A gift-box factory lays cut card on glued paper under a camera, two shifts a day. It needs a table-top, four-axis SCARA arm with a suction gripper. Card lies at bench level and in stacks sunk beside the bench.

The factory's own fitters repair its machines, so cables, belts and worn pieces must be replaceable with the arm on its bench. Paper dust is everywhere. If the control fails and the arm swings into the end of its range at full speed and load, only a cheap part may be lost. In a power cut the tool must stay up, yet be lowerable by hand. Afterwards the arm must know its position without a homing run.

The drives stand in a separate 220 V cabinet, and the arm must unplug from it. A 6 mm line brings vacuum at -60 kPa. Earthing follows IEC 60204-1.

This is a middle-priced product, 500 a year. The maker has a general machine shop and assembly hall, and buys from foundries, moulders, sheet-metal, forging, printing, plating and drive suppliers.

| Target | Value |
|---|---|
| Reach; inward limit | 600 mm; 180 mm or less |
| Swing at the shoulder | at least 240° |
| Vertical travel | 200 mm |
| Cup height | 90 mm above to 80 mm below bench |
| Roll | ±360°, 2,000°/s |
| Lift speed | 1,100 mm/s |
| Hand speed, arm stretched | at least 6 m/s |
| Payload, any tool | 6 kg |
| Card on the gripper | 0.2 kg at full speed, 0.6 kg slowed |
| Smallest card | 170 x 160 mm |
| Repeatability | ±0.05 mm |
| Mass | at most 25 kg |
| Base on the bench, without mating plugs | within 220 x 270 mm |
| Fixing | four M8 on a 150 mm square |

# The design

**1. What the card and the bench ask**

At 600 mm, ±0.05 mm is 0.05/600 rad, or 17 arcseconds, so the joints may have almost no backlash. With 6 kg at full reach I estimate 4.2 kg m² about the shoulder and 0.70 about the elbow. The load alone gives 6 x 0.6² = 2.2 and 6 x 0.275² = 0.45. These figures set both the acceleration and the energy of a runaway.

**2. Two links, with three motors in the outer arm**

Links of 325 and 275 mm reach 600 mm. With the elbow turning ±150° the hand comes in to 163 mm. The shoulder turns ±132°.

The lift and roll motors could stand in the base and drive through belts along both links. That adds belt stretch and makes belt changes long. In the outer arm they weigh 1.2 and 0.7 kg, at 135 and 78 mm from the elbow. They add 1.2 x 0.135² + 0.7 x 0.078² = 0.026 kg m², about 4 % of the elbow's load, and 1.2 x 0.46² + 0.7 x 0.403² = 0.37 kg m², or 9 %, of the shoulder's. That is bearable, so they go there.

**3. Shoulder and elbow without backlash**

A planetary gear with only one arcminute of play would move the hand 0.17 mm. I choose strain wave gears with built-in crossed roller bearings, each driven by a 400 W servo.

| | Shoulder | Elbow |
|---|---|---|
| Gear | size 25, 80:1 | size 20, 50:1 |
| Speed | 375°/s | 588°/s |
| Motor speed (output on the circular spline: 81 and 51 turns) | 5,060 rpm | 5,000 rpm |
| Rated / peak torque | 60 / 135 N m | 25 / 55 N m |
| Time to full speed with 6 kg | 6.55/(135/4.2) = 0.20 s | 10.3/(55/0.70) = 0.13 s |

Both motors may run at 6,000 rpm. Stretched, the hand moves at 6.55 x 0.6 + 10.26 x 0.275 = 6.75 m/s. O-rings and a lip seal keep grease in and dust out.

**4. One shaft that lifts and rolls**

A separate screw beside a guided shaft needs a yoke that travels 200 mm in the cover. A 20 mm ball screw spline does both jobs with two nuts on one hollow shaft, and the vacuum hose runs down its 14 mm bore. The price is that the lift motor must follow every roll, or the shaft screws itself up or down.

- **Lift:** a 20 mm lead needs 3,300 rpm at the nut and, through 24:34 teeth, 4,675 rpm at the 200 W motor. A 10 mm lead would need 9,350. The drive gives 240 N rated and 600 N peak, against about 67 N of weight.
- **Roll:** 11.2:1 in one belt stage from 22 teeth needs a wheel 236 mm across, in an arm about 130 mm wide. Two stages, 22:80 and 24:74, fit. The 100 W motor then turns at 3,740 rpm and the drive gives 3.4 N m rated, 9 N m peak. That peak pulls 76 N in the first belt and 255 N in the second, which bear 180 and 299 N.
- **Holding:** the weight asks 67 x 0.02/2π = 0.21 N m of each nut. Both motors need brakes. The roll brake holds 0.32 x 11.2 = 3.6 N m at its nut; the lift brake holds 1.3 N m against 0.15 at its motor.
- **Lowering:** a power cut would also take the release button's 24 V, so a 1.2 Ah battery in the cabinet backs up the button's feed alone, and both brakes still close. It gives the lift brake's 0.4 A for about two hours. Freeing both brakes would let a loaded tool drop. The button therefore frees the lift brake alone, and a relay in the cabinet, closed without power, shorts the lift motor's windings. The motor gives 0.64/1.6 = 0.4 N m per ampere, so the weight drives 0.15/0.4 = 0.38 A. With an estimated 5 Ω and 0.4/3 = 0.133 V s per phase, the motor turns at 0.38 x 5/0.133 = 14 rad/s and the tool sinks at 14/2π x 24/34 x 20, or about 30 mm/s. None of this is in the model yet, whose button feeds both brakes.

The screw nut sits on an aluminium carrier above the pulleys. Two dowels, located from the spline nut's bore, keep the nuts in line.

**5. Hollow castings**

Base and both arms are A356 sand castings, milled at the joints. At 500 a year patterns pay, while milling such hollows from solid wastes most of the block. The inner arm is a hollow box with 5 mm skins about 37 mm apart. Six kilograms at full reach give 35 N m, so 950 N in each skin; over the 55 x 5 mm left beside a core hole that is 3.5 MPa. The outer arm's own weight adds about as much again. The lift drive's 600 N peak gives 360 N m, or 35 MPa before the hole's notch, so the wall's fatigue life must still be worked out.

**6. Ends that sacrifice a block**

A runaway carries ½ x 4.2 x 6.55² = 90 J at the shoulder and 37 J at the elbow. An M10 class 12.9 screw head meets a urethane block glued into a milled step on a cast lug. I estimate 9 mm of squeeze and peaks of 16 and 9.4 kN; the screw's thread in its boss bears 19 kN. The shoulder motor pushes on too, adding 135 x 9/66 = 18 J. Struck 6 mm above its seat, the screw there sees 16 x 6 = 96 N m: about 1,500 MPa if its shank bends alone, against 1,220. The clamped head's share must be worked out, or a thicker screw fitted. Only the block should then need renewing. Urethane rings end the vertical stroke, 2 mm beyond each end.

**7. A loom outside the joints**

Leads through hollow joints would be tidier, but changing one means opening the joint. Seven leads run in a conduit that arches from base to outer arm between swivel glands, filling 53 % of its 19 mm bore. The plate under the lower gland covers a 40 mm hole that the sockets pass, so the loom is changed whole. Steel brackets carry the upper gland, so the cover bears no load.

Power and encoder sockets sit on the rear panel with a brake release button. Absolute encoders with a lithium cell remember position. Separate earth leads reach panel, base and outer arm.

**8. Six cups**

A cup seals on 18 mm and holds 15.3 N at -60 kPa; six hold 92 N. With both joints at full speed the card feels 6.55² x 0.325 + 16.8² x 0.275 = 92 m/s². With friction 0.5 and a factor of 2, six cups carry 92/2/(9.8 + 92/0.5) = 0.24 kg. Four would carry 0.16 kg, too little. The cups span 150 x 140 mm on a light phenolic plate.

**Making, at 500 a year**

- Sand cast and milled: base, front cover, inner and outer arm. Cast walls need draft; joints need machining stock.
- Moulded ABS: cover, drafted to leave the tool upward.
- Laser cut steel: foot plate, rear panel, gland plate, joint caps. Also bent: motor plates, cable brackets.
- Turned aluminium: motor flanges, stop cap, nose cap, collars, nut and counter pulleys (grooves milled).
- Milled: nut carrier, bearing holder, air block, gripper plate.
- Turned: C45 countershaft, ground at its journal; brass cup stems.
- Printed circuit: the FR4 battery and brake board.
- Bought: servos, gears, ball screw spline, belts, motor pulleys, bearings, buffers, glands, electrical parts, cups.

**Assembly and service**

1. Dowel and screw the foot plate to the base. Fit shoulder motor, gear and stop screw, then the inner arm.
2. Fit elbow gear and motor in the outer arm; bolt it on from below.
3. Fit the spline nut with its shaft, then countershaft, roll belts and roll motor.
4. Run the screw nut on from the shaft's top end; fit the lift motor.
5. Fit brackets, loom, panel and covers, then collars and gripper.
6. Set the shoulder and elbow encoders with a 6 mm pin across each joint, then bolt the arm to its bench.

The second roll belt is tensioned from under the arm with the cover on. Replacing it, or the lift belt, means lifting off the screw nut.

**Check against the brief**

The model that follows still lacks four changes named below: the inner arm's earth lead, the release circuit, a thicker nut carrier and a guard for the tool shaft. They hold up the release.

| Target | Verdict |
|---|---|
| Reach, inward limit | met: 600 mm, and 163 mm from the shoulder axis, in front of the base with the gripper square to it |
| Swing | met: 264° |
| Travel, cup height | met: 200 mm, from 104 above to 96 below bench |
| Roll, lift speed | met by motor speed: 2,000°/s, 1,100 mm/s; the vacuum hose has no swivel, so its life in twist is to be tested |
| Hand speed | met: 6.75 m/s |
| Payload 6 kg | to be tested; the drives have the torque to start it, but their mean load over a cycle and the lift's 360 N m on the shoulder bearing must be worked out |
| Card | met by sum: 0.24 kg at full speed, 0.7 kg at 55 % with the hand's acceleration held to 28 m/s² |
| Smallest card | met: plate 154 x 140 mm |
| Repeatability | to be tested |
| Mass | met on estimate: 20.7 kg |
| Base size | met: 194 x 240 mm |
| Fixing, vacuum line, 220 V, unplugging | met: M8 holes on a 150 mm square, 6 mm union, 220 V motors, two sockets |
| Tool held in a power cut | met: two brakes, 1.3 N m against 0.15 and 3.6 against 0.21 |
| Lowered by hand in a power cut | missed as modelled; with the release circuit of section 4 a loaded tool sinks at about 30 mm/s by sum; the speed is to be measured |
| Position kept | met while the cell lasts: 2,400 mAh/0.1 mA = 24,000 h |
| Runaway | not shown: the stop screw's bending is to be worked out and the nut carrier thickened, then both tested |
| Earthing | missed: panel, base and outer arm have earth leads, the inner arm has none and must get a flexible one from the base; its path over 264° of swing is to be worked out, as the glands' seven lanes are full, and its life in bending and the earthing as a whole are to be tested |
| Dust, two shifts | to be tested; the tool shaft runs bare and must get wipers or bellows, and the life of gears, belts and screw is to be worked out |
| Repair on the bench | met: loom, belts, buffers and cups come off with the base bolted down; the lift belt and the second roll belt are the slow jobs |
| Price | not costed; suppliers' prices are needed |

Weak spots I accept: the gripper uses little of the 6 kg rating, and heavier card must move slowly. Others stay open. The release button works in a power cut only while the cabinet's battery is charged and the arm is plugged in, and an empty tool will need a push; the cabinet must warn of a flat battery. If the relay that shorts the lift motor fails, a loaded tool drops when the button is pressed, so the button's feed must pass a contact that closes only with that relay. On the upper buffer the blow may reach 12 kN by estimate, while the nut carrier alone yields near 275 x 470/20 = 6,500 N. The carrier must grow from 8 to 12 mm, which by the same sum bears 14,500 N, and its M4 screws be worked out, before a test.

design.py (build123d, millimetres) builds the pieces and their assembly, and ends with product, the parts list, where each made piece names the folder of its shop programs. Its other words: bodies: what moves as one, the first standing still; joins: how the copies of a body hold; joints: a tree, each at 0 in the pose drawn; couples: gears, screws, belts and cables; cables: drawn only; order: each copy with the way it comes from, and how far; show: about six seconds of the product at work; stands: false if it is held, hung or bolted down; mounted: what a wall, door or bench holds; slack: loose by nature, but captive; in_place: wound, tied or threaded where it sits; carries: the load of its use; yearly: how many are made in a year; spec: the ratings, loads, sizes and flows of such a product; drives: what moves each axis; tools: tool points with their payload; unit: two parts of one bought reducer or screw; tolerances: datums, sizes and fits that matter, by piece. Part 1 of 4:

FILE: design.py
"""Four-axis SCARA of 600 mm reach and 6 kg payload, with a six-cup suction plate."""

import functools
import math
from collections import namedtuple

from build123d import *


INNER_LENGTH, OUTER_LENGTH = 325, 275
J1_POSE, J2_POSE = 4, 84
J1_RANGE, J2_RANGE, J4_RANGE = 132, 150, 360  # each way
J1_STOP, J2_STOP = 133, 152
STROKE, LIFT_LEFT, LEAD = 200, 22, 20  # each collar meets its buffer 2 mm beyond the stroke

# Threads, screws and edges
PITCH = {3: 0.5, 4: 0.7, 5: 0.8, 6: 1, 8: 1.25, 10: 1.5, 25: 1.5}
CLEAR = {3: 3.4, 4: 4.5, 5: 5.5, 8: 9}
CAP_HEAD = {3: (5.5, 2.5), 4: (7, 3), 5: (8.5, 4), 8: (13, 6), 10: (16, 8)}  # ISO 4762: head, key
BUTTON_HEAD = {3: (5.7, 1.65, 2), 4: (7.6, 2.2, 2.5)}  # ISO 7380: head, height, key
NUT = {3: (5.5, 2.4), 4: (7, 3.2), 6: (10, 3)}  # across flats, height
WASHER_T, LEAD_IN, FIT, PILOT_FIT, DOWEL_FIT, GLUE_GAP = 0.8, 0.5, 0.04, 0.02, 0.03, 0.1
DRILL_POINT, SLOT_TRAVEL = 0.3, 4
STOCK, DRAFT, CAST_FILLET = 2, 1.5, 3
# Blind threads as size and depth
STOP_THREAD, LID_THREAD, SERVO_THREAD, CAP_THREAD, RING_THREAD = (10, 37.5), (4, 9.5), (4, 7), (3, 6), (3, 7)
NUT_THREAD, POST_THREAD, AXLE_THREAD, BLOCK_THREAD = (4, 8), (4, 9.5), (4, 11.5), (3, 8)
GLAND_PLATE_THREAD, EARTH_THREAD = (4, 8.5), (4, 9.5)

# Hard stops: the head of an M10 screw of class 12.9 meets a urethane block that is glued into a step at either end of a cast lug.
# A runaway with 6 kg (90 J on J1, 37 J on J2) squeezes the block by 9 mm, at about 16 kN on J1 and 9.4 kN on J2; no metal meets, and only the block is renewed.
# The screw's 35 mm of thread bear 19 kN across, and the elbow's bearing sees 17 kN of its static 22.
STOP_SCREW, J1_STOP_ANGLE, STOP_SINK, STOP_SEAT, STOP_BOSS_Z = 35, 205, 1.5, 19, 76  # the screw's length and the boss
Lug = namedtuple("Lug", "inner outer track heading stop buffer shore")  # buffer: the block's length along the track
J1_LUG, J2_LUG = Lug(58, 76, 66, J1_STOP_ANGLE - 90, J1_STOP, 24, 75), Lug(40, 77, 64, 20, J2_STOP, 16, 60)
J1_LUG_TOP, LUG_DROP, BUFFER_WIDTH, BUFFER_STEP = 22, 9, 18, (32, 30, 5)  # the step as width, length and corner
# Mastering: a 6 mm pin passes reamed holes in both links with J1 at 0 and J2 at the end of its range; J3 is set by the low collar, J4 by the quill's flats
MASTER_PIN, MASTER_DEPTH, MASTER_R, J1_MASTER_ANGLE = 6, 8, 70.5, 35

# Foot plate and base; heights count from the base's underside
FOOT_X, FOOT_Y, FOOT_T = (-106, 88), (-73, 134), 7.94
BASE_BOLT, BASE_BOLT_LENGTH = 8, 25  # through flange and plate into the bench
FOOT_SCREWS, FOOT_SINK = [(x, y) for x in (-45, 45) for y in (-30, 60)], (8, 4.5)  # from below, they keep the plate on a robot that is lifted
BASE_DOWELS, BASE_DOWEL = [(0, -35), (0, 115)], (6, 12)
BASE_FRONT, BASE_REAR, BASE_TOP = -63, 146, 126
BASE_HALF, BASE_WAIST, WAIST_Z, BASE_EDGE = 70, 62, (28, 48), 6
FLANGE_HALF, FLANGE_T, FLANGE_REAR, FLANGE_ROOT = 84, 8.5, 118, 63
BOLT_SQUARE, BOLT_FRONT = 150, -45
BASE_BOLTS = [(s * BOLT_SQUARE / 2, BOLT_FRONT + y) for s in (-1, 1) for y in (0, BOLT_SQUARE)]
BASE_WALL, FRAME_WIDTH, FRAME_DEPTH, REAR_LINTEL = 7, 14, 16, 111
J1_SEAT, J1_RING_Z, J1_RING_R, J1_PASSAGE = 111, 99, 66, 90
BASE_GLAND, GLAND_D, LOOM_HOLE, GLAND_PLATE = (0, 120), 25, 40, (68, 48, 3.04)  # the loom's sockets and plugs pass the hole
GLAND_PLATE_SCREWS = [(x, y) for y in (-17, 17) for x in (-28, 28)]
LID_SCREWS = [(s * x, z) for x, z in ((63, 116), (63, 58), (55, 7)) for s in (-1, 1)] + [(0, 7)]
LID_INSET, FRONT_T = 0.5, 4
BULGE_HALF, BULGE_SLOPE, BULGE_RISE, BULGE_FOOT, BULGE_SINK = 44, 12, 8, 13, 9.6
BASE_EARTH, EARTH_LUG, EARTH_LUG_Y, EARTH_SEAT = (-40, 22), (-34, 28), (120, 136), 13  # x and z of the screw and of the lug's corner, in the rear opening

# Rear panel, seen from behind
PANEL_T = 1.9
POWER_AT, SIGNAL_AT, SOCKET_D, SOCKET_FLAT, SOCKET_BACK = (23, 34), (-23, 34), 24, 11, 12
BUTTON_AT, EARTH_AT, CELL_AT, UNION_AT = (-14, 74), (0, 57), (-28, 90), (-8, 100)
BUTTON_D, BUTTON_BACK = 12, 18
BOARD_AT, BOARD_SIZE, BOARD_T, BOARD_HOLES, STANDOFF = (30, 83), (38, 54), 1.6, (30, 46), 8
BOARD_SCREWS = [(sx * BOARD_HOLES[0] / 2, sy * BOARD_HOLES[1] / 2) for sx in (-1, 1) for sy in (-1, 1)]
STANDOFFS = [(BOARD_AT[0] + x, BOARD_AT[1] + y) for x, y in BOARD_SCREWS]
STUD_HOLE, STANDOFF_HOLE, BOARD_HOLE, BOARD_CORNER = 3.98, 4.18, 3.2, 2
BOARD_PLUGS = {"supply": (0, -20), "button": (-11, -9), "brake": (11, -9), "cell": (0, 21), "encoders": (0, 11)}
CELL_D, CELL_LENGTH, CELL_AXIS, CELL_BESIDE = 14.3, 50.3, 8.5, 13
# Each earth terminal lies between a serrated washer, which bites through to bare metal, and a spring washer, as IEC 60204-1 asks
SERRATED_WASHER, TERMINAL_T, TERMINAL_TAIL, SPRING_WASHER = (4.3, 8, 0.5), 0.8, 13, (4.3, 9, 0.5)

# Servos with the usual 60 and 40 frame faces and DIN 6885 keys, and hat-type strain wave gears
Servo = namedtuple("Servo", "frame spigot circle shaft reach shoulder key end_screw stator brake encoder plug_z bearing")
SERVO_400 = Servo(60, 50, 70, 14, 30, 3.5, (5, 20), 5, 68, 0, 22, 52, (17, 35, 8))
SERVO_200 = Servo(60, 50, 70, 14, 30, 3.5, (5, 20), 5, 48, 30, 19, 36, (17, 35, 8))
SERVO_100 = Servo(40, 30, 46, 8, 25, 3, (2, 14), 3, 55, 35, 20, 42, (10, 22, 6))
SERVO_FLANGE, END_SHIELD, PLUG_OFFSET, END_GAP = 6, 10, 8, 0.4
Plug = namedtuple("Plug", "depth width length nose")
POWER_PLUG, ENCODER_PLUG = Plug(12, 12, 14, 8), Plug(9, 9, 10, 5)
END_WASHER = {5: (20, 2), 3: (12, 1), 4: (28, 1.5)}  # by screw: diameter, thickness
Gear = namedtuple("Gear", "od ring height hub cup ring_circle hub_circle screw flange seal_in seal_out ratio")
GEAR_25 = Gear(110, 25, 34, 85, 61, 102, 77, 4, 12, 90, 66, 80)
GEAR_20 = Gear(90, 20, 28.5, 70, 49, 84, 62, 3, 14, 73, 53, 50)
RING_SCREWS, HUB_SCREWS, HAT_T, LIP_SEAL, LIP_BITE = 12, 16, 3, 2.5, 0.3
CORD, SEAL_DEPTH, SEAL_WIDTH, SERVO_SEAL = 1.5, 1.15, 2.4, 54
FLANGE_PLAY, HAT_RECESS, FLANGE_SPIGOT = 0.2, 2, (3, 1.7)  # the rim is free; a spigot in the flexspline's recess centres the servo

# Inner arm; heights count from its underside at the shoulder
INNER_Z, INNER_DEPTH, INNER_RISE, INNER_RAMP = 136, 42, 17, (70, 258)
INNER_PLAN, INNER_PARTING, INNER_DRAFT, INNER_EDGE = (66, 46.5, -1800), 20, 2, 3  # shoulder, elbow and flank radius
INNER_TOP = INNER_DEPTH + INNER_RISE
BAND_Z, BAND_WIDTH, BAND_R, BAND_RUN = 32, 11, 44.5, 25
INNER_WALL, CORE_WINDOWS, WINDOW_D, GATE_FLAT = 5, (115, 215), 34, -64
SKIRT_D, SKIRT_DEPTH, SHOULDER_DECK, SHOULDER_WELL = 114, 18, 35, 90
NECK_D, NECK_PILOT, ELBOW_DECK, ELBOW_WELL = 76, 2.5, 54, 74
NECK_HOLLOW, GREASE_WALL = 44, 7  # each gear's seat is a shut wall 1 mm from the wave generator, and keeps the grease in it
CAP_T, CAP_SINK, SHOULDER_CAP, ELBOW_CAP = 1.52, 2, (105, 97), (88, 81)  # cap and screw circle
NECK_FOOT, NECK_ROOM, STOP_PAD_Z, STOP_WEB, CAP_PLAY = INNER_TOP + 0.5, 9.5, INNER_TOP + 3, 24, 0.6

# Outer arm; heights count from its underside
OUTER_Z, SEAM, LIP_T = 73, 47, 5
OUTER_PLAN, LIP_PLAN, OUTER_TAPER = (53, 45.5, 740), (56, 51, 860), 6.5  # rear, nose and flank radius
NOSE_Z = -4
UNDERSIDE = [(-70, 0.5), (61, 0.5), (64, 2.5), (169, 2.5), (172, 0.5), (235, NOSE_Z), (340, NOSE_Z)]
ELBOW_BOSS_D, ELBOW_BOSS_Z, ELBOW_BOSS_FLARE = 87, -12, 14
OUTER_WALL, FLOOR, HOLDER_Z = 5, 7, 7.5
J2_SEAT, J2_RING_R, J2_PASSAGE = 14, 51, 78
POST_Z, POST_D, POSTS = 66, 12, [(x, s * 42) for x in (115, 150) for s in (-1, 1)]
PILLAR_X, PILLAR_Y, CARRIER_T, CARRIER_R = (216, 250), (33, 42.5), 8, 38
CARRIER_SCREWS = [(x, s * 38) for x in (222, 244) for s in (-1, 1)]
CARRIER_DOWELS, DOWEL = [(233, s * 38) for s in (-1, 1)], (4, 12)
SHELF_X, SHELF_Y, SHELF_Z, SHELF_POCKET = (57, 86), 39, 36.5, (45, 102, 6.5)  # cable bracket's and J4 plate's shelves
BRACKET_SCREWS = [(x, s * 48) for x in (37, 51) for s in (-1, 1)]
ARM_EARTH = (20, 47)
J4_PLATE_SCREWS = [(x, s * 44) for x in (68, 80) for s in (-1, 1)]
NOSE_BLOCK_X, SPLINE_SEAT, SPLINE_LIP, SPLINE_ROOM = 237, 17, 1.5, 74

# Cover; heights count from the seam
COVER_PLAN, SCOOP = (56, 52, 880), (13, 8.5, 11)  # radii, and what the scoop takes off them
COVER_WALL, COVER_DRAFT, COVER_EDGE = 3, 1, 7
COVER_BANDS = [  # height, where the scoop begins, where it is full, share of its depth
    [(0, 92, 142, 0), (20, 92, 142, 0)],
    [(20, 92, 142, 0), (22.6, 90, 141, 0.1), (24.2, 88, 140, 0.33)],
    [(24.2, 88, 140, 0.33), (25.6, 85, 138, 0.67)],
    [(25.6, 85, 138, 0.67), (27.4, 82, 136, 0.86), (30, 79, 134, 1)],
    [(30, 79, 134, 1), (46, 73, 124, 1), (68, 68, 116, 1), (94, 61, 109, 1), (121, 50, 103, 1), (148, 34, 97, 1)],
]
ROOF = [(-70, 135), (30, 140.5), (70, 142.7), (90, 143), (110, 140.5), (150, 133), (230, 112), (275, 92), (330, 60)]
TURRET_R, TURRET_STEP, TURRET_TOP_R, TURRET_TOP, TURRET_BLEND = 26.5, 122, 24.3, 138.5, 11
FLANK_SCREW, NOSE_SCREW, REAR_SCREW = (144, 59), (47.7, 55), -55  # the nose's as radius and angle
FLANK_NOTCH, NOSE_NOTCH, NOTCH_BACK, NOTCH_FLOOR, REAR_FLUTE = 14, 8, 3.1, 4, 3.4
ARM_GLAND, GLAND_HOLE, COVER_HOLE = (-18, 0), 39, 3.7
GROMMET, GROMMET_LIP = (29.5, 40.5, 46), 2  # bore, groove and outside; it shuts the roof round the gland's neck

# Ball screw spline of 20 mm with both nuts on their own bearings
QUILL_D, QUILL_BORE, QUILL_LENGTH, QUILL_END = 20, 14, 402, -95
QUILL_GROOVES, QUILL_FLAT = (35, 19), 9  # start and turns of the ball track, which runs out of the top end; the flats' distance from the axis
NUT_PILOT, NUT_FLANGE, NUT_FLANGE_T, NUT_RING, NUT_BODY = 56, 72, 6, 21, 43.5
NUT_CIRCLE, PULLEY_CIRCLE, NUT_SCREWS, NUT_BOSS = 64, 36, 6, 27
SPLINE_FACE, SPLINE_LENGTH, SPLINE_TAIL, SCREW_FACE, SCREW_LENGTH = 26, 56, 33, 64, 40
NOSE_CAP = [(26.5, 0), (26.5, -11), (23.5, -12), (22.5, -31)]
NOSE_SPIGOT, NOSE_PASSAGE, NOSE_CAP_ROOM, NOSE_CAP_PLAY = (42.8, 7), 35, (35, 27), 0.15
NOSE_CAP_SCREW_Z, NOSE_CAP_SCREW_ANGLES = -4, (45, 135)
QUILL_BUFFER, QUILL_BUFFER_SINK = (22, 34, 8), 1  # bore, outside, height; one hangs under the nose cap, one lies on the stop cap
STOP_CAP_D, STOP_CAP_FLANGE, STOP_CAP_ROOM, STOP_CAP_ROOF, STOP_CAP_CUP = 49, 11, (41.5, 25), 3, (43, 10)
Collar = namedtuple("Collar", "d height screw_r z turn")  # z and turn: its place on the quill
TOP_COLLAR, LOW_COLLAR = Collar(39, 11, 14.5, QUILL_LENGTH - 11, 20), Collar(34, 10, 13.3, 19, -100)
SLIT, COLLAR_SEAT, COLLAR_NOTCH = 1.6, 5, 7.5
DOG_SCREW, DOG = (5, 8), (3.5, 2.5)  # ISO 4028; two in each collar reach into holes of the quill and hold 16 kN, where 6 kg dropped on the buffer ask 12 at most

# Belt drives
Tooth = namedtuple("Tooth", "pitch back pitch_line groove depth tip_round")
HTD_5M, GT_3M = Tooth(5, 1.7, 0.57, 3.1, 2.06, 0.5), Tooth(3, 1.26, 0.38, 1.9, 1.17, 0.25)  # the grooves of ISO 13050 H5M and G3M
Belt = namedtuple("Belt", "tooth length width large small z")  # z: the lower edge of its teeth on the pulleys
J3_BELT = Belt(HTD_5M, 425, 15, 34, 24, 47)
# Both J4 pinions have over nine teeth in mesh; 9 N m at the quill pull 76 N of the 180 that the first belt bears, and 255 N of the second's 299
J4_BELT, J4_MOTOR_BELT = Belt(GT_3M, 324, 15, 74, 24, 29), Belt(GT_3M, 384, 9, 80, 22, 17)
BELT_PLAY, PULLEY_WEB, J3_PULLEY_WELL, J4_PULLEY_WELL, J4_PULLEY_HUB = 0.8, 6, 44, 56, 45
BEARING, BEARING_GAP, AXLE_HEAD, AXLE_ROOM = (10, 26, 8), (15.1, 15.7), (13.5, 1.5), (20, 2)  # 6000-2RS
AXLE_RELIEF = (9.6, 2)  # diameter and width, at the shoulder of the journal, which is ground to js5 as the inner rings turn under load
HOLDER_X, HOLDER_WIDTH, HOLDER_T, HOLDER_BOSS, HOLDER_LIP = (-19, 24), 62, 8, 34, (20, 1.4)
HOLDER_PAD, HOLDER_SINK = ((-23, 18), (-32, 32)), (9.6, 3)  # the sink as width and height of its floor
# A cone-point screw, turned from under the arm, bears on a 45 degree ramp of the holder and pushes it back against the J4 belt
JACK_SCREW, JACK_TIP, JACK_X, HOLDER_RAMP = (6, 12), 1.5, 23, 6  # ISO 4027
HOLDER_BORE = BEARING[1] - 0.02
HOLDER_SCREWS = [(x, y) for x in (-11, 11) for y in (-24, 24)]
COUNTER_ROOM, COUNTER_SPACER, COUNTER_WEB, COUNTER_RELIEF = 66, (14, 2), 3, 37
COUNTER_FLANGE, COUNTER_STEP, COUNTER_FLARE = (27, 32), 1.5, 0.5  # flat and outer diameter of the J4 belt's lower flange

# Motor plates and cable brackets
PLATE_T, PLATE_BEND, PLATE_HALF, TAB_WIDTH, TAB_STUB, TENSION_Z = 4.76, 6.2, 48.5, 13, 1, 56
TENSION_SCREW, POST_SKIN = 20, 6.3  # each plate's screw pushes on the side of a post
J3_PLATE_X, J3_TAB, J4_PLATE_X, J4_TAB, J4_TONGUE = (-32, 33), 17, (-17, 15), 26, (21, 24)
BRACKET_T, BRACKET_BEND, BRACKET_TOP, BRACKET_LEG, BRACKET_TOE = 3.04, 3, 131, 37, 55
BRACKET_FOOT_X, BRACKET_HEAD_X, BRACKET_FORK, FORK_SCREWS = (31, 57), (-24, 24), (-34, 20), [(6, -9), (6, 9)]

# Gripper; heights count from the quill's end
BLOCK, BLOCK_Z, BLOCK_TOP, BLOCK_EDGE, SET_SCREW, SET_SCREW_Z = 37, 18, 16, 1, 5, 10
PORT, PORT_Z, PORT_OFFSET, PORT_DEPTH, BLOCK_SCREW = 5, -8.5, 9, 5.5, 14.5  # M5 ports and the plate's screws
TOOL_PLATE, TOOL_CORNER = (154, 140, 5), 4
TOOL_WINDOW, TOOL_WINDOW_X = (37, 82), 48
CUPS = [(x, y) for y in (-60, 60) for x in (-65, 0, 65)]
CUP_LIP, CUP_NECK, CUP_HEIGHT, CUP_BITE = 20, 15, 17, 0.5  # the bite on the stem
STEM_COLLAR, STEM_THREAD, STEM_TOP = (12, 1.5), 9.5, 16
STEM_NECK, STEM_BEAD, STEM_RELIEF, STEM_BORE = (6, 5), (9, 7.5), (4.6, 2), 2.5  # inside the cup and the plate
STEM_D, BARB = 6, (4.2, 4.8)  # M6; root and crest for a 6 x 4 hose
FITTING_LENGTH, HOSE_D = 10, 6

# Loom: smooth sheathed conduit between two swivel glands, half full of screened leads rated for 360 degrees of twist a metre
CONDUIT_D, CONDUIT_BORE, GLAND_HEIGHT, GLAND_THREAD, GLAND_SEAM, GLAND_FLUTES = 22, 19, 33, 11, 21, 12
POWER_LEAD, SIGNAL_LEAD, EARTH_LEAD, PANEL_LEAD, LEAD_BEND, LANE_R = 6, 5, 3, 2.5, 3.1, 6.3  # the bend's radius in diameters
SERVICE_LOOP = (60, 34, 88)  # front, lower and upper run in the base; every lead lets the rear panel come 100 mm off

ORIGIN = [(0, 0)]
CUT = Mode.SUBTRACT


def slope(degrees):
    return math.tan(math.radians(degrees))


def polar(r, degrees, centre=(0, 0)):
    return centre[0] + r * math.cos(math.radians(degrees)), centre[1] + r * math.sin(math.radians(degrees))


def circle_of(d, count, start=0, centre=(0, 0)):
    return [polar(d / 2, start + 360 * k / count, centre) for k in range(count)]


def facing_up(points, z):
    return [Pos(x, y, z) for x, y in points]


def facing_down(points, z):
    return [Pos(x, y, z) * Rot(180, 0, 0) for x, y in points]


def pitch_radius(belt, teeth):
    return teeth * belt.tooth.pitch / math.tau


def tip_radius(belt, teeth):
    return round(pitch_radius(belt, teeth) - belt.tooth.pitch_line, 2)


def centres(belt):
    large, small = pitch_radius(belt, belt.large), pitch_radius(belt, belt.small)
    free = belt.length - math.pi * (large + small)
    return round((free + math.sqrt(free * free - 8 * (large - small) ** 2)) / 4, 1)


def buffer_angle(lug):
    """From the middle of a lug to the middle of its buffers, each of which meets the screw's head at the stop angle."""
    return 180 - lug.stop - math.degrees(math.asin((lug.buffer + CAP_HEAD[STOP_THREAD[0]][0]) / 2 / lug.track))


def buffer_places(lug):
    """The middle of each buffer's back, with y pointing along the track to the screw."""
    return [Rot(0, 0, lug.heading + s * buffer_angle(lug)) * Pos(lug.track, -s * lug.buffer / 2) * Rot(0, 0, 90 - 90 * s) for s in (-1, 1)]


def moved(points, by):
    return [(x + by[0], y + by[1]) for x, y in points]


ELBOW, NOSE = (INNER_LENGTH, 0), (OUTER_LENGTH, 0)
J3_X = OUTER_LENGTH - centres(J3_BELT)
COUNTER_X = OUTER_LENGTH - centres(J4_BELT)
J4_X = COUNTER_X - centres(J4_MOTOR_BELT)
J1_FACE = J1_SEAT + GEAR_25.flange + GEAR_25.height - INNER_Z
J2_FACE = OUTER_Z + J2_SEAT + GEAR_20.ring - GEAR_20.height
J1_STOP_AT, J2_STOP_AT = polar(J1_LUG.track, J1_STOP_ANGLE), polar(J2_LUG.track, 180 + J2_LUG.heading, ELBOW)
J1_MASTER = polar(MASTER_R, J1_MASTER_ANGLE), polar(MASTER_R, J1_MASTER_ANGLE + 90)  # in the base and in the inner arm
J2_MASTER = polar(MASTER_R, J2_RANGE + J2_LUG.heading, ELBOW), polar(MASTER_R, J2_LUG.heading)  # in the inner and in the outer arm
NOSE_SCREWS = [polar(NOSE_SCREW[0], s * NOSE_SCREW[1], NOSE) for s in (-1, 1)]
FLANK_SCREWS = [(FLANK_SCREW[0], s * FLANK_SCREW[1]) for s in (-1, 1)]
COVER_SCREWS = [*FLANK_SCREWS, *NOSE_SCREWS, (REAR_SCREW, 0)]
BLOCK_SCREWS = [(sx * BLOCK_SCREW, sy * BLOCK_SCREW) for sx in (-1, 1) for sy in (-1, 1)]
BEARING_Z = HOLDER_Z + 0.1
COUNTER_Z = BEARING_Z + 2 * BEARING[2]
COUNTER_SEAT = COUNTER_Z + COUNTER_SPACER[1]
COUNTER_TOP = J4_BELT.z + J4_BELT.width + BELT_PLAY
JACK_AT, JACK_TOP = (COUNTER_X + JACK_X, 0), HOLDER_Z + HOLDER_RAMP - HOLDER_X[1] + JACK_X - JACK_TIP / 2
LANES = [(0, 0, POWER_LEAD), *[(*at, d) for at, d in zip(circle_of(2 * LANE_R, 6), (SIGNAL_LEAD, SIGNAL_LEAD, POWER_LEAD, EARTH_LEAD, POWER_LEAD, SIGNAL_LEAD))]]
STOP_CAP_Z = POST_Z + CARRIER_T + NUT_FLANGE_T
J3_TAB_SCREW = Pos(J3_PLATE_X[0] - TAB_STUB - PLATE_BEND - PLATE_T, POSTS[1][1], TENSION_Z - POST_Z) * Rot(0, -90, 0)
J4_TAB_SCREW = Pos(J4_PLATE_X[1] + TAB_STUB + PLATE_BEND + PLATE_T, POSTS[0][1], TENSION_Z - SHELF_Z) * Rot(0, 90, 0)
FRONT_FACE = Location(Plane((0, BASE_FRONT, 0), (1, 0, 0), (0, -1, 0)))
REAR_FACE = Location(Plane((0, BASE_REAR, 0), (-1, 0, 0), (0, 1, 0)))
EARTH_FACE = Location(Plane((BASE_EARTH[0], EARTH_LUG_Y[1], BASE_EARTH[1]), (1, 0, 0), (0, 1, 0)))


def block_side(turn, across, z):
    """A place on a side of the air block, z pointing out; turn 0 is the front."""
    return Rot(0, 0, turn) * Pos(across, -BLOCK / 2, z) * Rot(90, 0, 0)


PORTS = [block_side(turn, across, PORT_Z) for turn, across in ((270, PORT_OFFSET), (0, 0), (90, -PORT_OFFSET), (270, -PORT_OFFSET), (180, 0), (90, PORT_OFFSET))]
CHANNELS = [PORTS[k] for k in (0, 1, 3)]
SET_SCREWS = [block_side(turn, 0, SET_SCREW_Z) for turn in (0, 90)]


# Features; each works on the part that is being built


def turned(profile, at=ORIGIN, mode=Mode.ADD):
    """Revolves (radius, height) corners about z."""
    solid = Solid.revolve(Face(Wire.make_polygon([(r, 0, z) for r, z in profile])), 360, Axis.Z)
    with Locations(*at):
        add(solid, mode=mode)


def rod(d, z0, z1, at=ORIGIN, mode=Mode.ADD):
    with Locations(*at):
        add(Solid.make_cylinder(d / 2, abs(z1 - z0), Plane.XY.offset(min(z0, z1))), mode=mode)


def hole(d, z0, z1, at=ORIGIN):
    rod(d, z0, z1, at, CUT)


def boss(d, tip, root, at=ORIGIN, mode=Mode.ADD, draft=DRAFT):
    """A cast boss or pocket, d across at its tip and wider toward its root."""
    turned([(0, tip), (d / 2, tip), (d / 2 + abs(tip - root) * slope(draft), root), (0, root)], at, mode)


def hanging_boss(d, tip, roof, at=ORIGIN):
    """Takes a boss, blended into the roof that it hangs from, out of a room."""
    with BuildPart() as lump:
        turned([(0, tip), (d / 2, tip), (d / 2, roof), (d / 2 + 2 * CAST_FILLET, roof), (d / 2 + 2 * CAST_FILLET, roof + 1), (0, roof + 1)])
        fillet(lump.edges().filter_by(GeomType.CIRCLE).group_by(Axis.Z)[1].sort_by(SortBy.RADIUS)[0], CAST_FILLET)
    with Locations(*at):
        add(lump.part, mode=CUT)


def seat(d, mouth, floor, at=ORIGIN):
    """A bore with a lead-in at its mouth."""
    way = math.copysign(LEAD_IN, floor - mouth)
    turned([(0, mouth - way), (d / 2 + 2 * LEAD_IN, mouth - way), (d / 2, mouth + way), (d / 2, floor), (0, floor)], at, CUT)


def tapped(m, depth, at):
    """Blind threads along -z of each place, drilled three pitches deeper."""
    core, floor = (m - PITCH[m]) / 2, depth + 3 * PITCH[m]
    turned([(0, 0.5), (m / 2, 0.5), (m / 2, -depth), (core, -depth), (core, -floor), (0, -floor - 2 * core * DRILL_POINT)], at, CUT)


def slab(x, y, z, mode=Mode.ADD):
    (x0, x1), (y0, y1), (z0, z1) = sorted(x), sorted(y), sorted(z)
    add(Solid.make_box(x1 - x0, y1 - y0, z1 - z0, Plane((x0, y0, z0))), mode=mode)


def pad(x, y, tip, root, corner, at=ORIGIN, mode=Mode.ADD, draft=DRAFT):
    """A drafted block with round corners, x by y at its tip."""
    grow = abs(tip - root) * slope(draft)
    with BuildPart() as block:
        for z, more in ((tip, 0), (root, grow)):
            with BuildSketch(Plane.XY.offset(z)), Locations((sum(x) / 2, sum(y) / 2)):
                RectangleRounded(abs(x[1] - x[0]) + 2 * more, abs(y[1] - y[0]) + 2 * more, corner + more)
        loft(ruled=True)
    with Locations(*at):
        add(block.part, mode=mode)


def hexagon(flats, z0, z1, mode=Mode.ADD):
    corners = Wire.make_polygon([(x, y, z0) for x, y in circle_of(flats / math.cos(math.pi / 6), 6)])
    add(Solid.extrude(Face(corners), (0, 0, z1 - z0)), mode=mode)


def prism(corners, plane, depth, mode=Mode.ADD):
    add(Solid.extrude(plane * Face(Wire.make_polygon(corners)), plane.z_dir * depth), mode=mode)


def stop_lug(lug, widest, *above, stock=0):
    """An arc of metal, drafted both ways from its widest section, whose ends hold the buffers."""
    with BuildPart() as arc:
        for z in (-LUG_DROP - stock, widest, *above):
            more = (widest + LUG_DROP - abs(z - widest)) * slope(DRAFT)
            angles = [lug.heading + k * (buffer_angle(lug) + math.degrees((lug.buffer / 2 + more) / lug.track)) for k in (-1, 0, 1)]
            with BuildSketch(Plane.XY.offset(z)):
                with BuildLine():
                    near = ThreePointArc(*[polar(lug.inner - more, a) for a in angles])
                    far = ThreePointArc(*[polar(lug.outer + more, a) for a in angles])
                    Line(near @ 0, far @ 0)
                    Line(near @ 1, far @ 1)
                make_face()
        loft(ruled=True)
    add(arc.part)


def buffer_steps(lug):
    """What is milled off both ends of a lug, up to the arm's underside."""
    with BuildSketch() as steps, Locations(*buffer_places(lug)):
        RectangleRounded(*BUFFER_STEP, align=(Align.CENTER, Align.MIN))
    return steps.sketch


def dowel_slot(d, at):
    """The second dowel of a pair only clocks its piece."""
    with BuildSketch() as slot, Locations(at):
        SlotCenterToCenter(1, d + DOWEL_FIT, rotation=90)
    return slot.sketch


def groove_centre(belt, teeth):
    return tip_radius(belt, teeth) - belt.tooth.depth + belt.tooth.groove / 2, 0


def tip_round_centre(belt, teeth):
    """Of the round that leads from the first groove into the tip after it."""
    root, centre, apart = groove_centre(belt, teeth)[0], tip_radius(belt, teeth) - belt.tooth.tip_round, belt.tooth.groove / 2 + belt.tooth.tip_round
    return polar(centre, math.degrees(math.acos((root**2 + centre**2 - apart**2) / (2 * root * centre))))


def toothed_wheel(belt, teeth, z0, z1):
    """Each groove is a round root that flares into the rounds of both tips."""
    tip, pitch, root, centre = tip_radius(belt, teeth), 360 / teeth, Vector(groove_centre(belt, teeth)), Vector(tip_round_centre(belt, teeth))
    flank, crest = root + (centre - root).normalized() * belt.tooth.groove / 2, centre.normalized() * tip
    shoulder = centre + (flank + crest - 2 * centre).normalized() * belt.tooth.tip_round
    rise = [flank, shoulder, crest]
    fall = [Vector(p.X, -p.Y).rotate(Axis.Z, pitch) for p in rise[::-1]]
    points = [Vector(flank.X, -flank.Y), Vector(tip - belt.tooth.depth, 0), *rise, Vector(polar(tip, pitch / 2)), *fall]
    arcs = [Edge.make_three_point_arc(*points[k:k + 3]) for k in (0, 2, 4, 6)]
    rim = Wire([Pos(0, 0, z0) * Rot(0, 0, k * pitch) * arc for k in range(teeth) for arc in arcs])
    add(Solid.extrude(Face(rim), (0, 0, z1 - z0)))


def seal_groove(bore, face, way):
    middle = (bore + CORD) / 2
    turned([(middle + s * SEAL_WIDTH / 2, z) for s, z in ((-1, face), (1, face), (1, face + way * SEAL_DEPTH), (-1, face + way * SEAL_DEPTH))], mode=CUT)


def keyway(servo, z0, z1):
    width = servo.key[0]
    slab((0, servo.shaft / 2 + 0.46 * width), (-width / 2 - 0.01, width / 2 + 0.01), (z0, z1), CUT)


def sheet_bend(plane, depth, centre, radius, thickness, start):
    """A quarter turn of sheet about centre, from the angle start, extruded from the plane."""
    with BuildSketch(plane) as sketch:
        with BuildLine():
            inside, outside = CenterArc(centre, radius, start, 90), CenterArc(centre, radius + thickness, start, 90)
            Line(inside @ 0, outside @ 0)
            Line(inside @ 1, outside @ 1)
        make_face()
    extrude(sketch.sketch, depth, dir=plane.z_dir)


# Outlines of the arms: two round ends joined by tangent arcs


def on_flank(plan, length, x):
    """Point and heading of the +y flank at x, or where it meets the "rear" or "nose" round."""
    rear, nose, flank = plan
    a, b = flank - rear, flank - nose
    cx = (a * a - b * b + length * length) / (2 * length)
    cy = -math.copysign(math.sqrt(a * a - cx * cx), flank)
    cos = -cx / a if x == "rear" else (length - cx) / b if x == "nose" else (x - cx) / flank
    sin = math.sqrt(1 - cos * cos)
    return Vector(cx + flank * cos, cy + flank * sin), Vector(sin, -cos)


def closed_outline(side, rear, nose, first, last, z):
    """Mirrors the edges of the +y side, and closes both ends with their rounds."""
    ends = [Edge.make_three_point_arc((p.X, -p.Y), (tip, 0), p) for p, tip in ((first, rear), (last, nose))]
    return Pos(0, 0, z) * Wire([ends[0], *side, ends[1], *[edge.mirror(Plane.XZ) for edge in side[::-1]]])


def outline(plan, length, z, inset=0):
    plan = [r - inset for r in plan]
    (first, heading), (last, _) = on_flank(plan, length, "rear"), on_flank(plan, length, "nose")
    return closed_outline([Edge.make_tangent_arc(first, heading, last)], -plan[0], length + plan[1], first, last, z)


def tapered(plan, length, *rows):
    """A solid through outlines at (height, inset)."""
    return Solid.make_loft([outline(plan, length, *row) for row in rows], ruled=True)


def cover_section(row, wall):
    z, start, end, share = row
    full = [r - wall - z * slope(COVER_DRAFT) for r in COVER_PLAN]
    slim = [r - share * depth for r, depth in zip(full, SCOOP)]
    (first, _), (a, into), (b, out), (last, _) = (on_flank(plan, OUTER_LENGTH, x) for plan, x in ((full, "rear"), (full, start), (slim, end), (slim, "nose")))
    span = end - start
    side = [Edge.make_tangent_arc(a, -into, first), Edge.make_bezier(a, a + into * 0.28 * span, b - out * 0.5 * span, b), Edge.make_tangent_arc(b, out, last)]
    return closed_outline(side, -full[0], OUTER_LENGTH + slim[1], first, last, z - wall)


# Base


def foot_face():
    with BuildSketch() as plan:
        with Locations((sum(FOOT_X) / 2, sum(FOOT_Y) / 2)):
            RectangleRounded(FOOT_X[1] - FOOT_X[0], FOOT_Y[1] - FOOT_Y[0], 2)
        with Locations(*BASE_BOLTS):
            Circle(CLEAR[BASE_BOLT] / 2, mode=CUT)
    return plan.sketch


def make_foot_plate():
    with BuildPart() as plate:
        extrude(foot_face(), FOOT_T)
        hole(BASE_DOWEL[0] - DOWEL_FIT, 0, FOOT_T, BASE_DOWELS)
        hole(CLEAR[4], 0, FOOT_T, FOOT_SCREWS)
        hole(FOOT_SINK[0], 0, FOOT_SINK[1], FOOT_SCREWS)
    return plate.part


def base_section(inset, low, high, corner, crown=0):
    """The waisted outline of the base as seen from the front; top and bottom may be crowned for draft."""
    half = [(BASE_WAIST - inset, low), (BASE_WAIST - inset, WAIST_Z[0]), (BASE_HALF - inset, WAIST_Z[1]), (BASE_HALF - inset, high)]
    with BuildSketch() as section:
        Polygon(*([(0, low - crown)] if crown else []), *half, *([(0, high + crown)] if crown else []), *[(-x, z) for x, z in half[::-1]], align=None)
        fillet([v for v in section.vertices() if abs(v.X) > 1 and abs(v.Y - high) < 1e-6], corner)
        fillet([v for v in section.vertices() if abs(v.X) > 1 and abs(v.Y - low) < 1e-6], corner / 2)
    return section.sketch


def crowned_plan(front, rear):
    """Ends that slope both ways from the parting in the middle plane."""
    crown = (FLANGE_HALF + 1) * slope(DRAFT)
    half = [(FLANGE_HALF + 1, front), (FLANGE_HALF + 1, rear)]
    return [(0, front - crown), *half, (0, rear + crown), *[(-x, y) for x, y in half[::-1]]]


@functools.cache
def base_outside():
    """The base as cast, with stock on top, underside, flanges and both ends."""
    start, length = Plane.XZ.offset(-BASE_FRONT + 10), BASE_REAR - BASE_FRONT + 20
    flat, rise = BASE_HALF - BASE_EDGE, slope(DRAFT)
    with BuildPart() as body:
        extrude(start * base_section(0, 0, BASE_TOP, BASE_EDGE), -length)
        prism([(-flat, BASE_TOP - 1), (flat, BASE_TOP - 1), (flat, BASE_TOP + 1.5), (0, BASE_TOP + 1.5 + flat * rise), (-flat, BASE_TOP + 1.5)], start, -length)
        for half, rear in ((BASE_WAIST, BASE_REAR + 10), (FLANGE_HALF, FLANGE_REAR)):
            with BuildPart():
                low, top = -1.2 - (FLANGE_HALF - half) * rise, FLANGE_T + 1.5
                prism([(-half, low), (0, low - half * rise), (half, low), (half, top), (0, top + half * rise), (-half, top)], start, -length)
                prism(crowned_plan(BASE_FRONT - 10, rear), Plane.XY.offset(-10), 40, Mode.INTERSECT)
        prism(crowned_plan(BASE_FRONT - 1.2, BASE_REAR + 1.2), Plane.XY.offset(-10), BASE_TOP + 20, Mode.INTERSECT)
    return body.part


@functools.cache
def base_prints(reach):
    """What the core passes through both ends and the top, to reach beyond the casting."""
    with BuildPart() as prints:
        for y, depth, high in ((BASE_FRONT + FRAME_DEPTH + 1, FRAME_DEPTH + reach + 9, J1_RING_Z - 3), (BASE_REAR - FRAME_DEPTH - 1, -FRAME_DEPTH - reach - 9, REAR_LINTEL)):
            extrude(Plane.XZ.offset(-y) * base_section(FRAME_WIDTH, FRAME_WIDTH + 1, high, 6, 1.5), depth)
        prism(crowned_plan(BASE_FRONT - reach, BASE_REAR + reach), Plane.XY, BASE_TOP, Mode.INTERSECT)
        inner, outer, top = J1_PASSAGE / 2 - STOCK, GEAR_25.od / 2 - STOCK, BASE_TOP + reach
        turned([(0, J1_RING_Z - 1), (inner, J1_RING_Z - 1), (inner, J1_SEAT + STOCK), (outer, J1_SEAT + STOCK), (outer, top), (0, top + outer * slope(3))])
    return prints.part


@functools.cache
def base_room():
    with BuildPart() as room:
        extrude(Plane.XZ.offset(-BASE_FRONT - FRAME_DEPTH) * base_section(BASE_WALL, BASE_WALL, BASE_TOP - BASE_WALL, 6), BASE_FRONT - BASE_REAR + 2 * FRAME_DEPTH)
        fillet([edge for end in room.faces().filter_by(Axis.Y) for edge in end.edges()], CAST_FILLET - 0.5)
        hanging_boss(2 * J1_RING_R, J1_RING_Z, BASE_TOP - BASE_WALL)
        hanging_boss(12, REAR_LINTEL, BASE_TOP - BASE_WALL, moved(GLAND_PLATE_SCREWS[:2], BASE_GLAND))
        hole(STOP_SEAT + 3, STOP_BOSS_Z, BASE_TOP, [J1_STOP_AT])
        hole(2.5 * MASTER_PIN, REAR_LINTEL, BASE_TOP, J1_MASTER[:1])
    return room.part


def earth_lug():
    """As cast, in a lower corner of the rear opening."""
    with BuildPart() as lug:
        slab((1 - BASE_WAIST, EARTH_LUG[0]), (EARTH_LUG_Y[0], EARTH_LUG_Y[1] + STOCK), (BASE_WALL / 2, EARTH_LUG[1]))
        fillet(lug.edges().filter_by(Axis.Y).group_by(Axis.X)[-1].sort_by(Axis.Z)[-1], CAST_FILLET)
    return lug.part


def earth_seat():
    """Milled on the lug for the terminal, whose tail points up."""
    with BuildSketch() as face, Locations((0, -EARTH_SEAT / 4)):
        SlotCenterToCenter(EARTH_SEAT / 2, EARTH_SEAT, rotation=90)
    return face.sketch


def make_base():
    with BuildPart() as base:
        add(base_outside())
        add([base_room(), base_prints(8)], mode=CUT)
        add(earth_lug())
        slab((-FLANGE_HALF - 1, FLANGE_HALF + 1), (BASE_FRONT, BASE_REAR), (0, BASE_TOP), Mode.INTERSECT)
        for side in (-1, 1):
            slab((side * FLANGE_ROOT, side * (FLANGE_HALF + 1)), (BASE_FRONT, BASE_REAR), (FLANGE_T, FLANGE_T + 6), CUT)
        hole(CLEAR[BASE_BOLT], 0, FLANGE_T, BASE_BOLTS)
        seat(GEAR_25.od, BASE_TOP, J1_SEAT)
        hole(J1_PASSAGE, J1_RING_Z - 1, J1_SEAT)
        hole(GEAR_25.screw, J1_RING_Z - 4, J1_SEAT, ring_screws(GEAR_25))
        hole(LOOM_HOLE, REAR_LINTEL - 1, BASE_TOP, [BASE_GLAND])
        tapped(*GLAND_PLATE_THREAD, facing_up(moved(GLAND_PLATE_SCREWS, BASE_GLAND), BASE_TOP))
        hole(STOP_SEAT, BASE_TOP - STOP_SINK, BASE_TOP, [J1_STOP_AT])
        tapped(*STOP_THREAD, facing_up([J1_STOP_AT], BASE_TOP - STOP_SINK))
        hole(MASTER_PIN, BASE_TOP - MASTER_DEPTH, BASE_TOP, J1_MASTER[:1])
        hole(BASE_DOWEL[0] + DOWEL_FIT, 0, BASE_WALL, BASE_DOWELS[:1])
        extrude(dowel_slot(BASE_DOWEL[0], BASE_DOWELS[1]), BASE_WALL, mode=CUT)
        hole(4, 0, BASE_WALL, FOOT_SCREWS)
        tapped(*LID_THREAD, [face * Pos(x, z) for face in (FRONT_FACE, REAR_FACE) for x, z in LID_SCREWS])
        extrude(EARTH_FACE * earth_seat(), BASE_REAR - EARTH_LUG_Y[1], mode=CUT)
        tapped(*EARTH_THREAD, [EARTH_FACE])
    return base.part


def gland_plate_face():
    with BuildSketch() as face:
        RectangleRounded(*GLAND_PLATE[:2], 6)
        Circle(GLAND_D / 2 + 0.15, mode=CUT)
        with Locations(*GLAND_PLATE_SCREWS):
            Circle(CLEAR[4] / 2, mode=CUT)
    return face.sketch


def make_gland_plate():
    with BuildPart() as plate:
        extrude(gland_plate_face(), GLAND_PLATE[2])
    return plate.part


def lid_outline():
    return base_section(LID_INSET, LID_INSET, BASE_TOP - LID_INSET, BASE_EDGE - LID_INSET)


@functools.cache
def front_cover_outside():
    with BuildPart() as cover:
        extrude(Plane.XY.offset(-STOCK) * lid_outline(), STOCK + FRONT_T + BULGE_RISE + 1, taper=DRAFT)
        half = [(BASE_HALF, -STOCK), (BASE_HALF, FRONT_T), (BULGE_HALF, FRONT_T), (BULGE_HALF - BULGE_SLOPE, FRONT_T + BULGE_RISE)]
        prism([*half, *[(-x, z) for x, z in half[::-1]]], Plane.XZ, -BASE_TOP, Mode.INTERSECT)
    return cover.part


def front_cover_room():
    """The hollow behind the bulge."""
    with BuildPart() as room:
        with BuildSketch(Plane.XY.offset(-STOCK)), Locations((0, (BULGE_FOOT + BASE_TOP - 4) / 2)):
            RectangleRounded(2 * (BULGE_HALF - BULGE_SLOPE / 2), BASE_TOP - 4 - BULGE_FOOT, 12)
        extrude(amount=STOCK + BULGE_RISE - 0.5, taper=25)
        fillet(room.faces().sort_by(Axis.Z)[-1].edges(), CAST_FILLET)
    return room.part


def make_front_cover():
    with BuildPart() as cover:
        add(front_cover_outside())
        add(front_cover_room(), mode=CUT)
        split(bisect_by=Plane.XY)
        hole(CLEAR[4], 0, FRONT_T, LID_SCREWS)
        hole(BULGE_SINK, FRONT_T, FRONT_T + BULGE_RISE, LID_SCREWS[-1:])
    return cover.part


def rear_panel_face():
    with BuildSketch() as face:
        add(lid_outline())
        with BuildSketch(mode=CUT), Locations(POWER_AT, SIGNAL_AT):
            Circle(SOCKET_D / 2 + 0.15)
            with Locations((0, SOCKET_FLAT + 2.15)):
                Rectangle(SOCKET_D, 4, mode=CUT)
        with Locations(*LID_SCREWS):
            Circle(CLEAR[4] / 2, mode=CUT)
        with Locations(CELL_AT, UNION_AT):
            Circle(CLEAR[3] / 2, mode=CUT)
        with Locations(BUTTON_AT):
            Circle(BUTTON_D / 2 + 0.15, mode=CUT)
    return face.sketch


def make_rear_panel():
    with BuildPart() as panel:
        extrude(rear_panel_face(), PANEL_T)
        hole(STUD_HOLE, 0, PANEL_T, [EARTH_AT])
        hole(STANDOFF_HOLE, 0, PANEL_T, STANDOFFS)
    return panel.part


def make_board():
    with BuildPart() as board:
        with BuildSketch():
            RectangleRounded(*BOARD_SIZE, BOARD_CORNER)
        extrude(amount=BOARD_T)
        hole(BOARD_HOLE, 0, BOARD_T, BOARD_SCREWS)
    return board.part


# Shoulder and elbow drives


def ring_screws(gear):
    return circle_of(gear.ring_circle, RING_SCREWS)


def hub_screws(gear, centre=(0, 0)):
    return circle_of(gear.hub_circle, HUB_SCREWS, centre=centre)


def servo_screws(servo):
    return circle_of(servo.circle, 4, 45)


def hat_recess(gear):
    return race_radius(gear) - 2


def flange_profile(gear):
    """The rim and the spigot upward, then the bore downward. The servo seats on z = 0 and the flexspline on top, where the middle is relieved for its diaphragm."""
    bore, rim, top, c = SERVO_400.spigot / 2, (gear.od - FLANGE_PLAY) / 2, gear.flange, LEAD_IN
    spigot, crest = hat_recess(gear) - PILOT_FIT / 2, top + FLANGE_SPIGOT[1]
    relief = hat_recess(gear) - FLANGE_SPIGOT[0]
    outside = [(rim - c, 0), (rim, c), (rim, top - c), (rim - c, top), (spigot, top), (spigot, crest - 0.3), (spigot - 0.3, crest)]
    return [*outside, (relief, crest), (relief, top - 1), (bore, top - 1), (bore, c), (bore + c, 0)]


def motor_flange(gear):
    with BuildPart() as flange:
        turned(flange_profile(gear))
        seal_groove(gear.seal_in, gear.flange, -1)
        seal_groove(SERVO_SEAL, 0, 1)
        hole(CLEAR[gear.screw], 0, gear.flange, ring_screws(gear))
        tapped(*SERVO_THREAD, facing_down(servo_screws(SERVO_400), 0))
    return flange.part


def make_j1_motor_flange():
    return motor_flange(GEAR_25)


def make_j2_motor_flange():
    return motor_flange(GEAR_20)


def race_radius(gear):
    return gear.hub / 2 + 1


def make_flexspline(gear):
    cup, rim, recess, skin = gear.cup / 2, (gear.od - FIT) / 2, hat_recess(gear), 0.8
    back, top = HAT_RECESS + skin, gear.height - skin
    with BuildPart() as hat:
        turned([(cup, HAT_RECESS), (recess, HAT_RECESS), (recess, 0.3), (recess + 0.3, 0), (rim, 0), (rim, HAT_T), (race_radius(gear), HAT_T), (race_radius(gear), back), (cup + skin, back), (cup + skin, top), (cup, top)])
        hole(CLEAR[gear.screw], 0, HAT_T, ring_screws(gear))
    return hat.part


def roller_track(gear, play):
    race, middle = race_radius(gear) - play, (HAT_T + gear.ring) / 2
    return [(race, middle - 3), (race + 3, middle), (race, middle + 3)]


def make_output_bearing_outer(gear):
    rim = (gear.od - FIT) / 2
    with BuildPart() as ring:
        turned([(rim, HAT_T), (race_radius(gear), HAT_T), *roller_track(gear, 0), (race_radius(gear), gear.ring), (rim, gear.ring)])
        hole(CLEAR[gear.screw], HAT_T, gear.ring, ring_screws(gear))
        hole(2 * (race_radius(gear) + LIP_SEAL), gear.ring - LIP_SEAL, gear.ring)
    return ring.part


def make_output_seal(gear):
    lip, back, low, high = race_radius(gear) - FIT - LIP_BITE, race_radius(gear) + LIP_SEAL, gear.ring - LIP_SEAL, gear.ring - 0.2
    with BuildPart() as seal:
        turned([(back, low), (back, high), (lip + 0.6, high), (lip, low + 0.6), (lip + 0.6, low + 0.6), (lip + 1.2, high - 0.7), (back - 0.7, high - 0.7), (back - 0.7, low)])
    return seal.part


def make_output_bearing_inner(gear):
    bore, race = gear.cup / 2 + 2.5, race_radius(gear) - FIT
    with BuildPart() as ring:
        turned([(bore, HAT_T), (race, HAT_T), *roller_track(gear, FIT), (race, gear.ring), (bore, gear.ring)])
        hole(gear.screw, gear.ring - 3.5 * gear.screw, gear.ring, hub_screws(gear))
    return ring.part


def make_circular_spline(gear):
    bore, rim = gear.cup / 2 + 0.9, (gear.hub - FIT) / 2
    with BuildPart() as ring:
        turned([(bore, gear.ring), (rim, gear.ring), (rim, gear.height - LEAD_IN), (rim - LEAD_IN, gear.height), (bore, gear.height)])
        seal_groove(gear.seal_out, gear.height, -1)
        hole(CLEAR[gear.screw], gear.ring, gear.height, hub_screws(gear))
    return ring.part


def make_wave_generator(gear):
    """Sits on the servo's shaft, in the servo's coordinates."""
    servo, cam, top = SERVO_400, gear.cup / 2 - 0.05, gear.flange + gear.height - 1
    bore, well, end = servo.shaft / 2 + 0.01, END_WASHER[servo.end_screw][0] / 2 + 0.5, servo.reach + END_GAP
    with BuildPart() as plug:
        turned([(bore, servo.shoulder), (14, servo.shoulder), (14, top - 9), (cam, top - 9), (cam, top), (well, top), (well, end), (bore, end)])
        keyway(servo, servo.shoulder, end)
    return plug.part

def servo_housing(servo, z0, z1):
    """A length of the square housing, fluted at the corners for the screws."""
    with BuildSketch(Plane.XY.offset(z0)) as section:
        Rectangle(servo.frame, servo.frame)
        with PolarLocations(servo.circle / 2 + 6, 4, 45):
            SlotCenterToCenter(12, 9, mode=CUT)
        Circle(servo.circle / 2 + 4.5, mode=Mode.INTERSECT)
    extrude(section.sketch, z1 - z0, dir=(0, 0, 1))


def plug_places(servo):
    """On the +x side: the power socket on the stator, and the smaller one on the encoder's cap."""
    return Pos(servo.frame / 2 + 3, -PLUG_OFFSET, -servo.plug_z), Pos(servo.frame / 2, PLUG_OFFSET, -servo.stator - servo.brake - PLUG_OFFSET)


def plug_nose(width, mode):
    half = width / 2
    prism([(-half, -half), (half, -half), (half, half / 2), (half / 2, half), (-half, half)], Plane.YZ, -5, mode)


def plug_socket(plug, place, root):
    with Locations(place):
        slab((-root, 0), (-plug.width / 2, plug.width / 2), (-plug.length / 2, plug.length / 2))
        plug_nose(plug.nose, CUT)


def make_servo_stator(servo):
    (journal, outside, width), back = servo.bearing, -servo.stator
    with BuildPart() as case:
        slab((-servo.frame / 2, servo.frame / 2), (-servo.frame / 2, servo.frame / 2), (-SERVO_FLANGE, 0))
        rod(servo.circle + 10, -SERVO_FLANGE, 0, mode=Mode.INTERSECT)
        servo_housing(servo, back, -SERVO_FLANGE)
        turned([(0, 0), ((servo.spigot - PILOT_FIT) / 2, 0), ((servo.spigot - PILOT_FIT) / 2, 2), (servo.spigot / 2 - LEAD_IN, 2.5), (0, 2.5)])
        plug_socket(POWER_PLUG, plug_places(servo)[0], 4)
        hole(CLEAR[4], -SERVO_FLANGE, 0, servo_screws(servo))
        hole(journal + 0.5, back, 3)
        hole(0.54 * servo.frame + 0.8, back + END_SHIELD, -END_SHIELD)
        hole(outside, 0, width, bearing_places(servo))
    return case.part


def bearing_places(servo):
    return facing_up(ORIGIN, -END_SHIELD) + facing_down(ORIGIN, END_SHIELD - servo.stator)


def make_servo_bearing_ring(servo, outer):
    """One ring of a deep groove bearing, with its half of the ball track."""
    bore, outside, width = servo.bearing
    middle, way = (bore + outside) / 4, 1 if outer else -1
    track = [(middle + way * FIT / 2, z) for z in (0, 0.25 * width)] + [(middle + way * width / 4, width / 2)] + [(middle + way * FIT / 2, z) for z in (0.75 * width, width)]
    with BuildPart() as ring:
        turned([((outside if outer else bore) / 2, 0), *track, ((outside if outer else bore) / 2, width)])
    return ring.part


def make_servo_brake(servo):
    front, back = -servo.stator, -servo.stator - servo.brake
    with BuildPart() as brake:
        servo_housing(servo, back, front)
        hole(servo.bearing[0] + 0.5, back, front)
    return brake.part


def make_servo_encoder(servo):
    front = -servo.stator - servo.brake
    with BuildPart() as cap:
        rod(servo.frame - 4, front - servo.encoder, front)
        fillet(cap.edges().sort_by(Axis.Z)[0], 3)
        plug_socket(ENCODER_PLUG, plug_places(servo)[1], 8)
        hole(servo.frame - 12, front - 8, front)
    return cap.part


def key_place(servo):
    return Pos(servo.shaft / 2 - 0.6 * servo.key[0], 0, servo.reach - 2 - servo.key[1] / 2)


def make_key(servo):
    """DIN 6885 A, standing along z with its underside at x = 0."""
    width, length = servo.key
    with BuildPart() as key:
        with BuildSketch(Plane.YZ):
            SlotOverall(length, width, rotation=90)
        extrude(amount=width)
    return key.part


def make_servo_rotor(servo):
    shaft, journal, core, back, tail = servo.shaft / 2, servo.bearing[0] / 2, 0.27 * servo.frame, END_SHIELD - servo.stator, -servo.stator - servo.brake - 3
    with BuildPart() as rotor:
        turned([(0, servo.reach), (shaft - LEAD_IN, servo.reach), (shaft, servo.reach - LEAD_IN), (shaft, servo.shoulder), (journal, servo.shoulder), (journal, tail), (0, tail)])
        rod(2 * journal + 3, back, -END_SHIELD)
        rod(2 * core, back + 2, -END_SHIELD - 2)
        rod(servo.frame - 18, tail - 2, tail)
        add(key_place(servo) * make_key(servo), mode=CUT)
        hole(servo.end_screw, servo.reach - 2.6 * servo.end_screw, servo.reach)
    return rotor.part


def make_motor_plug(size):
    """Right-angle plug with a keyed nose; its lead leaves along -z."""
    with BuildPart() as plug:
        slab((0, size.depth), (-size.width / 2, size.width / 2), (-size.length / 2, size.length / 2))
        chamfer(plug.edges().filter_by(Axis.Z).group_by(Axis.X)[-1], 2)
        plug_nose(size.nose + FIT, Mode.ADD)
    return plug.part


# Inner arm


def inner_arm_body(wall):
    """Tapered in plan, and rising in an even S from the shoulder to the elbow."""
    (x0, x1), far = INNER_RAMP, INNER_LENGTH + 60
    with BuildPart() as body:
        heights = (-1, INNER_TOP + 1) if wall else (-1, INNER_PARTING, INNER_TOP + 1)
        add(tapered(INNER_PLAN, INNER_LENGTH, *[(z, wall + abs(z - INNER_PARTING) * slope(INNER_DRAFT)) for z in heights]))
        with BuildSketch(Plane.XZ.offset(-80)):
            with BuildLine():
                for z in (wall, INNER_DEPTH - wall):
                    Line((-80, z), (x0, z))
                    Bezier((x0, z), (x0 + 50, z), (x1 - 50, z + INNER_RISE), (x1, z + INNER_RISE))
                    Line((x1, z + INNER_RISE), (far, z + INNER_RISE))
                Line((-80, wall), (-80, INNER_DEPTH - wall))
                Line((far, INNER_RISE + wall), (far, INNER_TOP - wall))
            make_face()
        extrude(amount=160, mode=Mode.INTERSECT)
        top = [f for f in body.faces() if f.normal_at().Z > 0.9]
        under = [f for f in body.faces() if f.normal_at().Z < -0.9] if wall else []
        fillet([e for f in top + under for e in f.edges() if e.geom_type != GeomType.LINE], INNER_EDGE)
    return body.part


@functools.cache
def inner_arm_outside():
    """As moulded: the skirt, the wells, the neck and the underside of the lug carry stock."""
    with BuildPart() as arm:
        add(inner_arm_body(0))
        boss(NECK_D + 1.5 * STOCK, J2_FACE + NECK_PILOT + STOCK, INNER_TOP - 1, [ELBOW])
        boss(STOP_SEAT, STOP_PAD_Z + STOCK, INNER_TOP - 1, [J2_STOP_AT])
        stop_lug(J1_LUG, INNER_PARTING, J1_LUG_TOP, stock=STOCK)
        boss(SKIRT_D - 2.5 * STOCK, SKIRT_DEPTH - STOCK, -1, mode=CUT, draft=2)
        boss(GEAR_25.cup, J1_FACE + GREASE_WALL, INNER_DEPTH + 1, mode=CUT, draft=5)
    return arm.part


@functools.cache
def inner_arm_room():
    """The hollow between the joints, with a rib under its roof and a solid corner round the elbow's stop screw."""
    with BuildPart() as room:
        add(inner_arm_body(INNER_WALL))
        hole(SKIRT_D + 2 * INNER_WALL + 2, -1, INNER_TOP)
        hole(ELBOW_WELL + 2 * INNER_WALL + 4, -1, INNER_TOP, [ELBOW])
        pad((-STOP_WEB / 2, 2 * STOP_WEB), (-2 * STOP_WEB, STOP_WEB / 2), 0, INNER_TOP, STOP_WEB / 2 - 1, [J2_STOP_AT], CUT, 0)
        prism([(40, INNER_DEPTH - 16), (INNER_LENGTH, INNER_TOP - 10), (INNER_LENGTH, INNER_TOP), (40, INNER_TOP)], Plane.XZ.offset(-2), 4, CUT)
    return room.part


def inner_arm_prints(reach):
    with BuildPart() as prints:
        for x in CORE_WINDOWS:
            boss(WINDOW_D, -reach, INNER_RISE * x / INNER_LENGTH + 12, [(x, 0)], draft=2)
    return prints.part


def neck_hollow(mode):
    """Cored from below, under the elbow gear's seat."""
    boss(NECK_HOLLOW, J2_FACE - GREASE_WALL, ELBOW_DECK - 2 * STOCK, [ELBOW], mode, 3)


def cap_screws(cap, centre=(0, 0)):
    return circle_of(cap[1], 4, 45, centre)
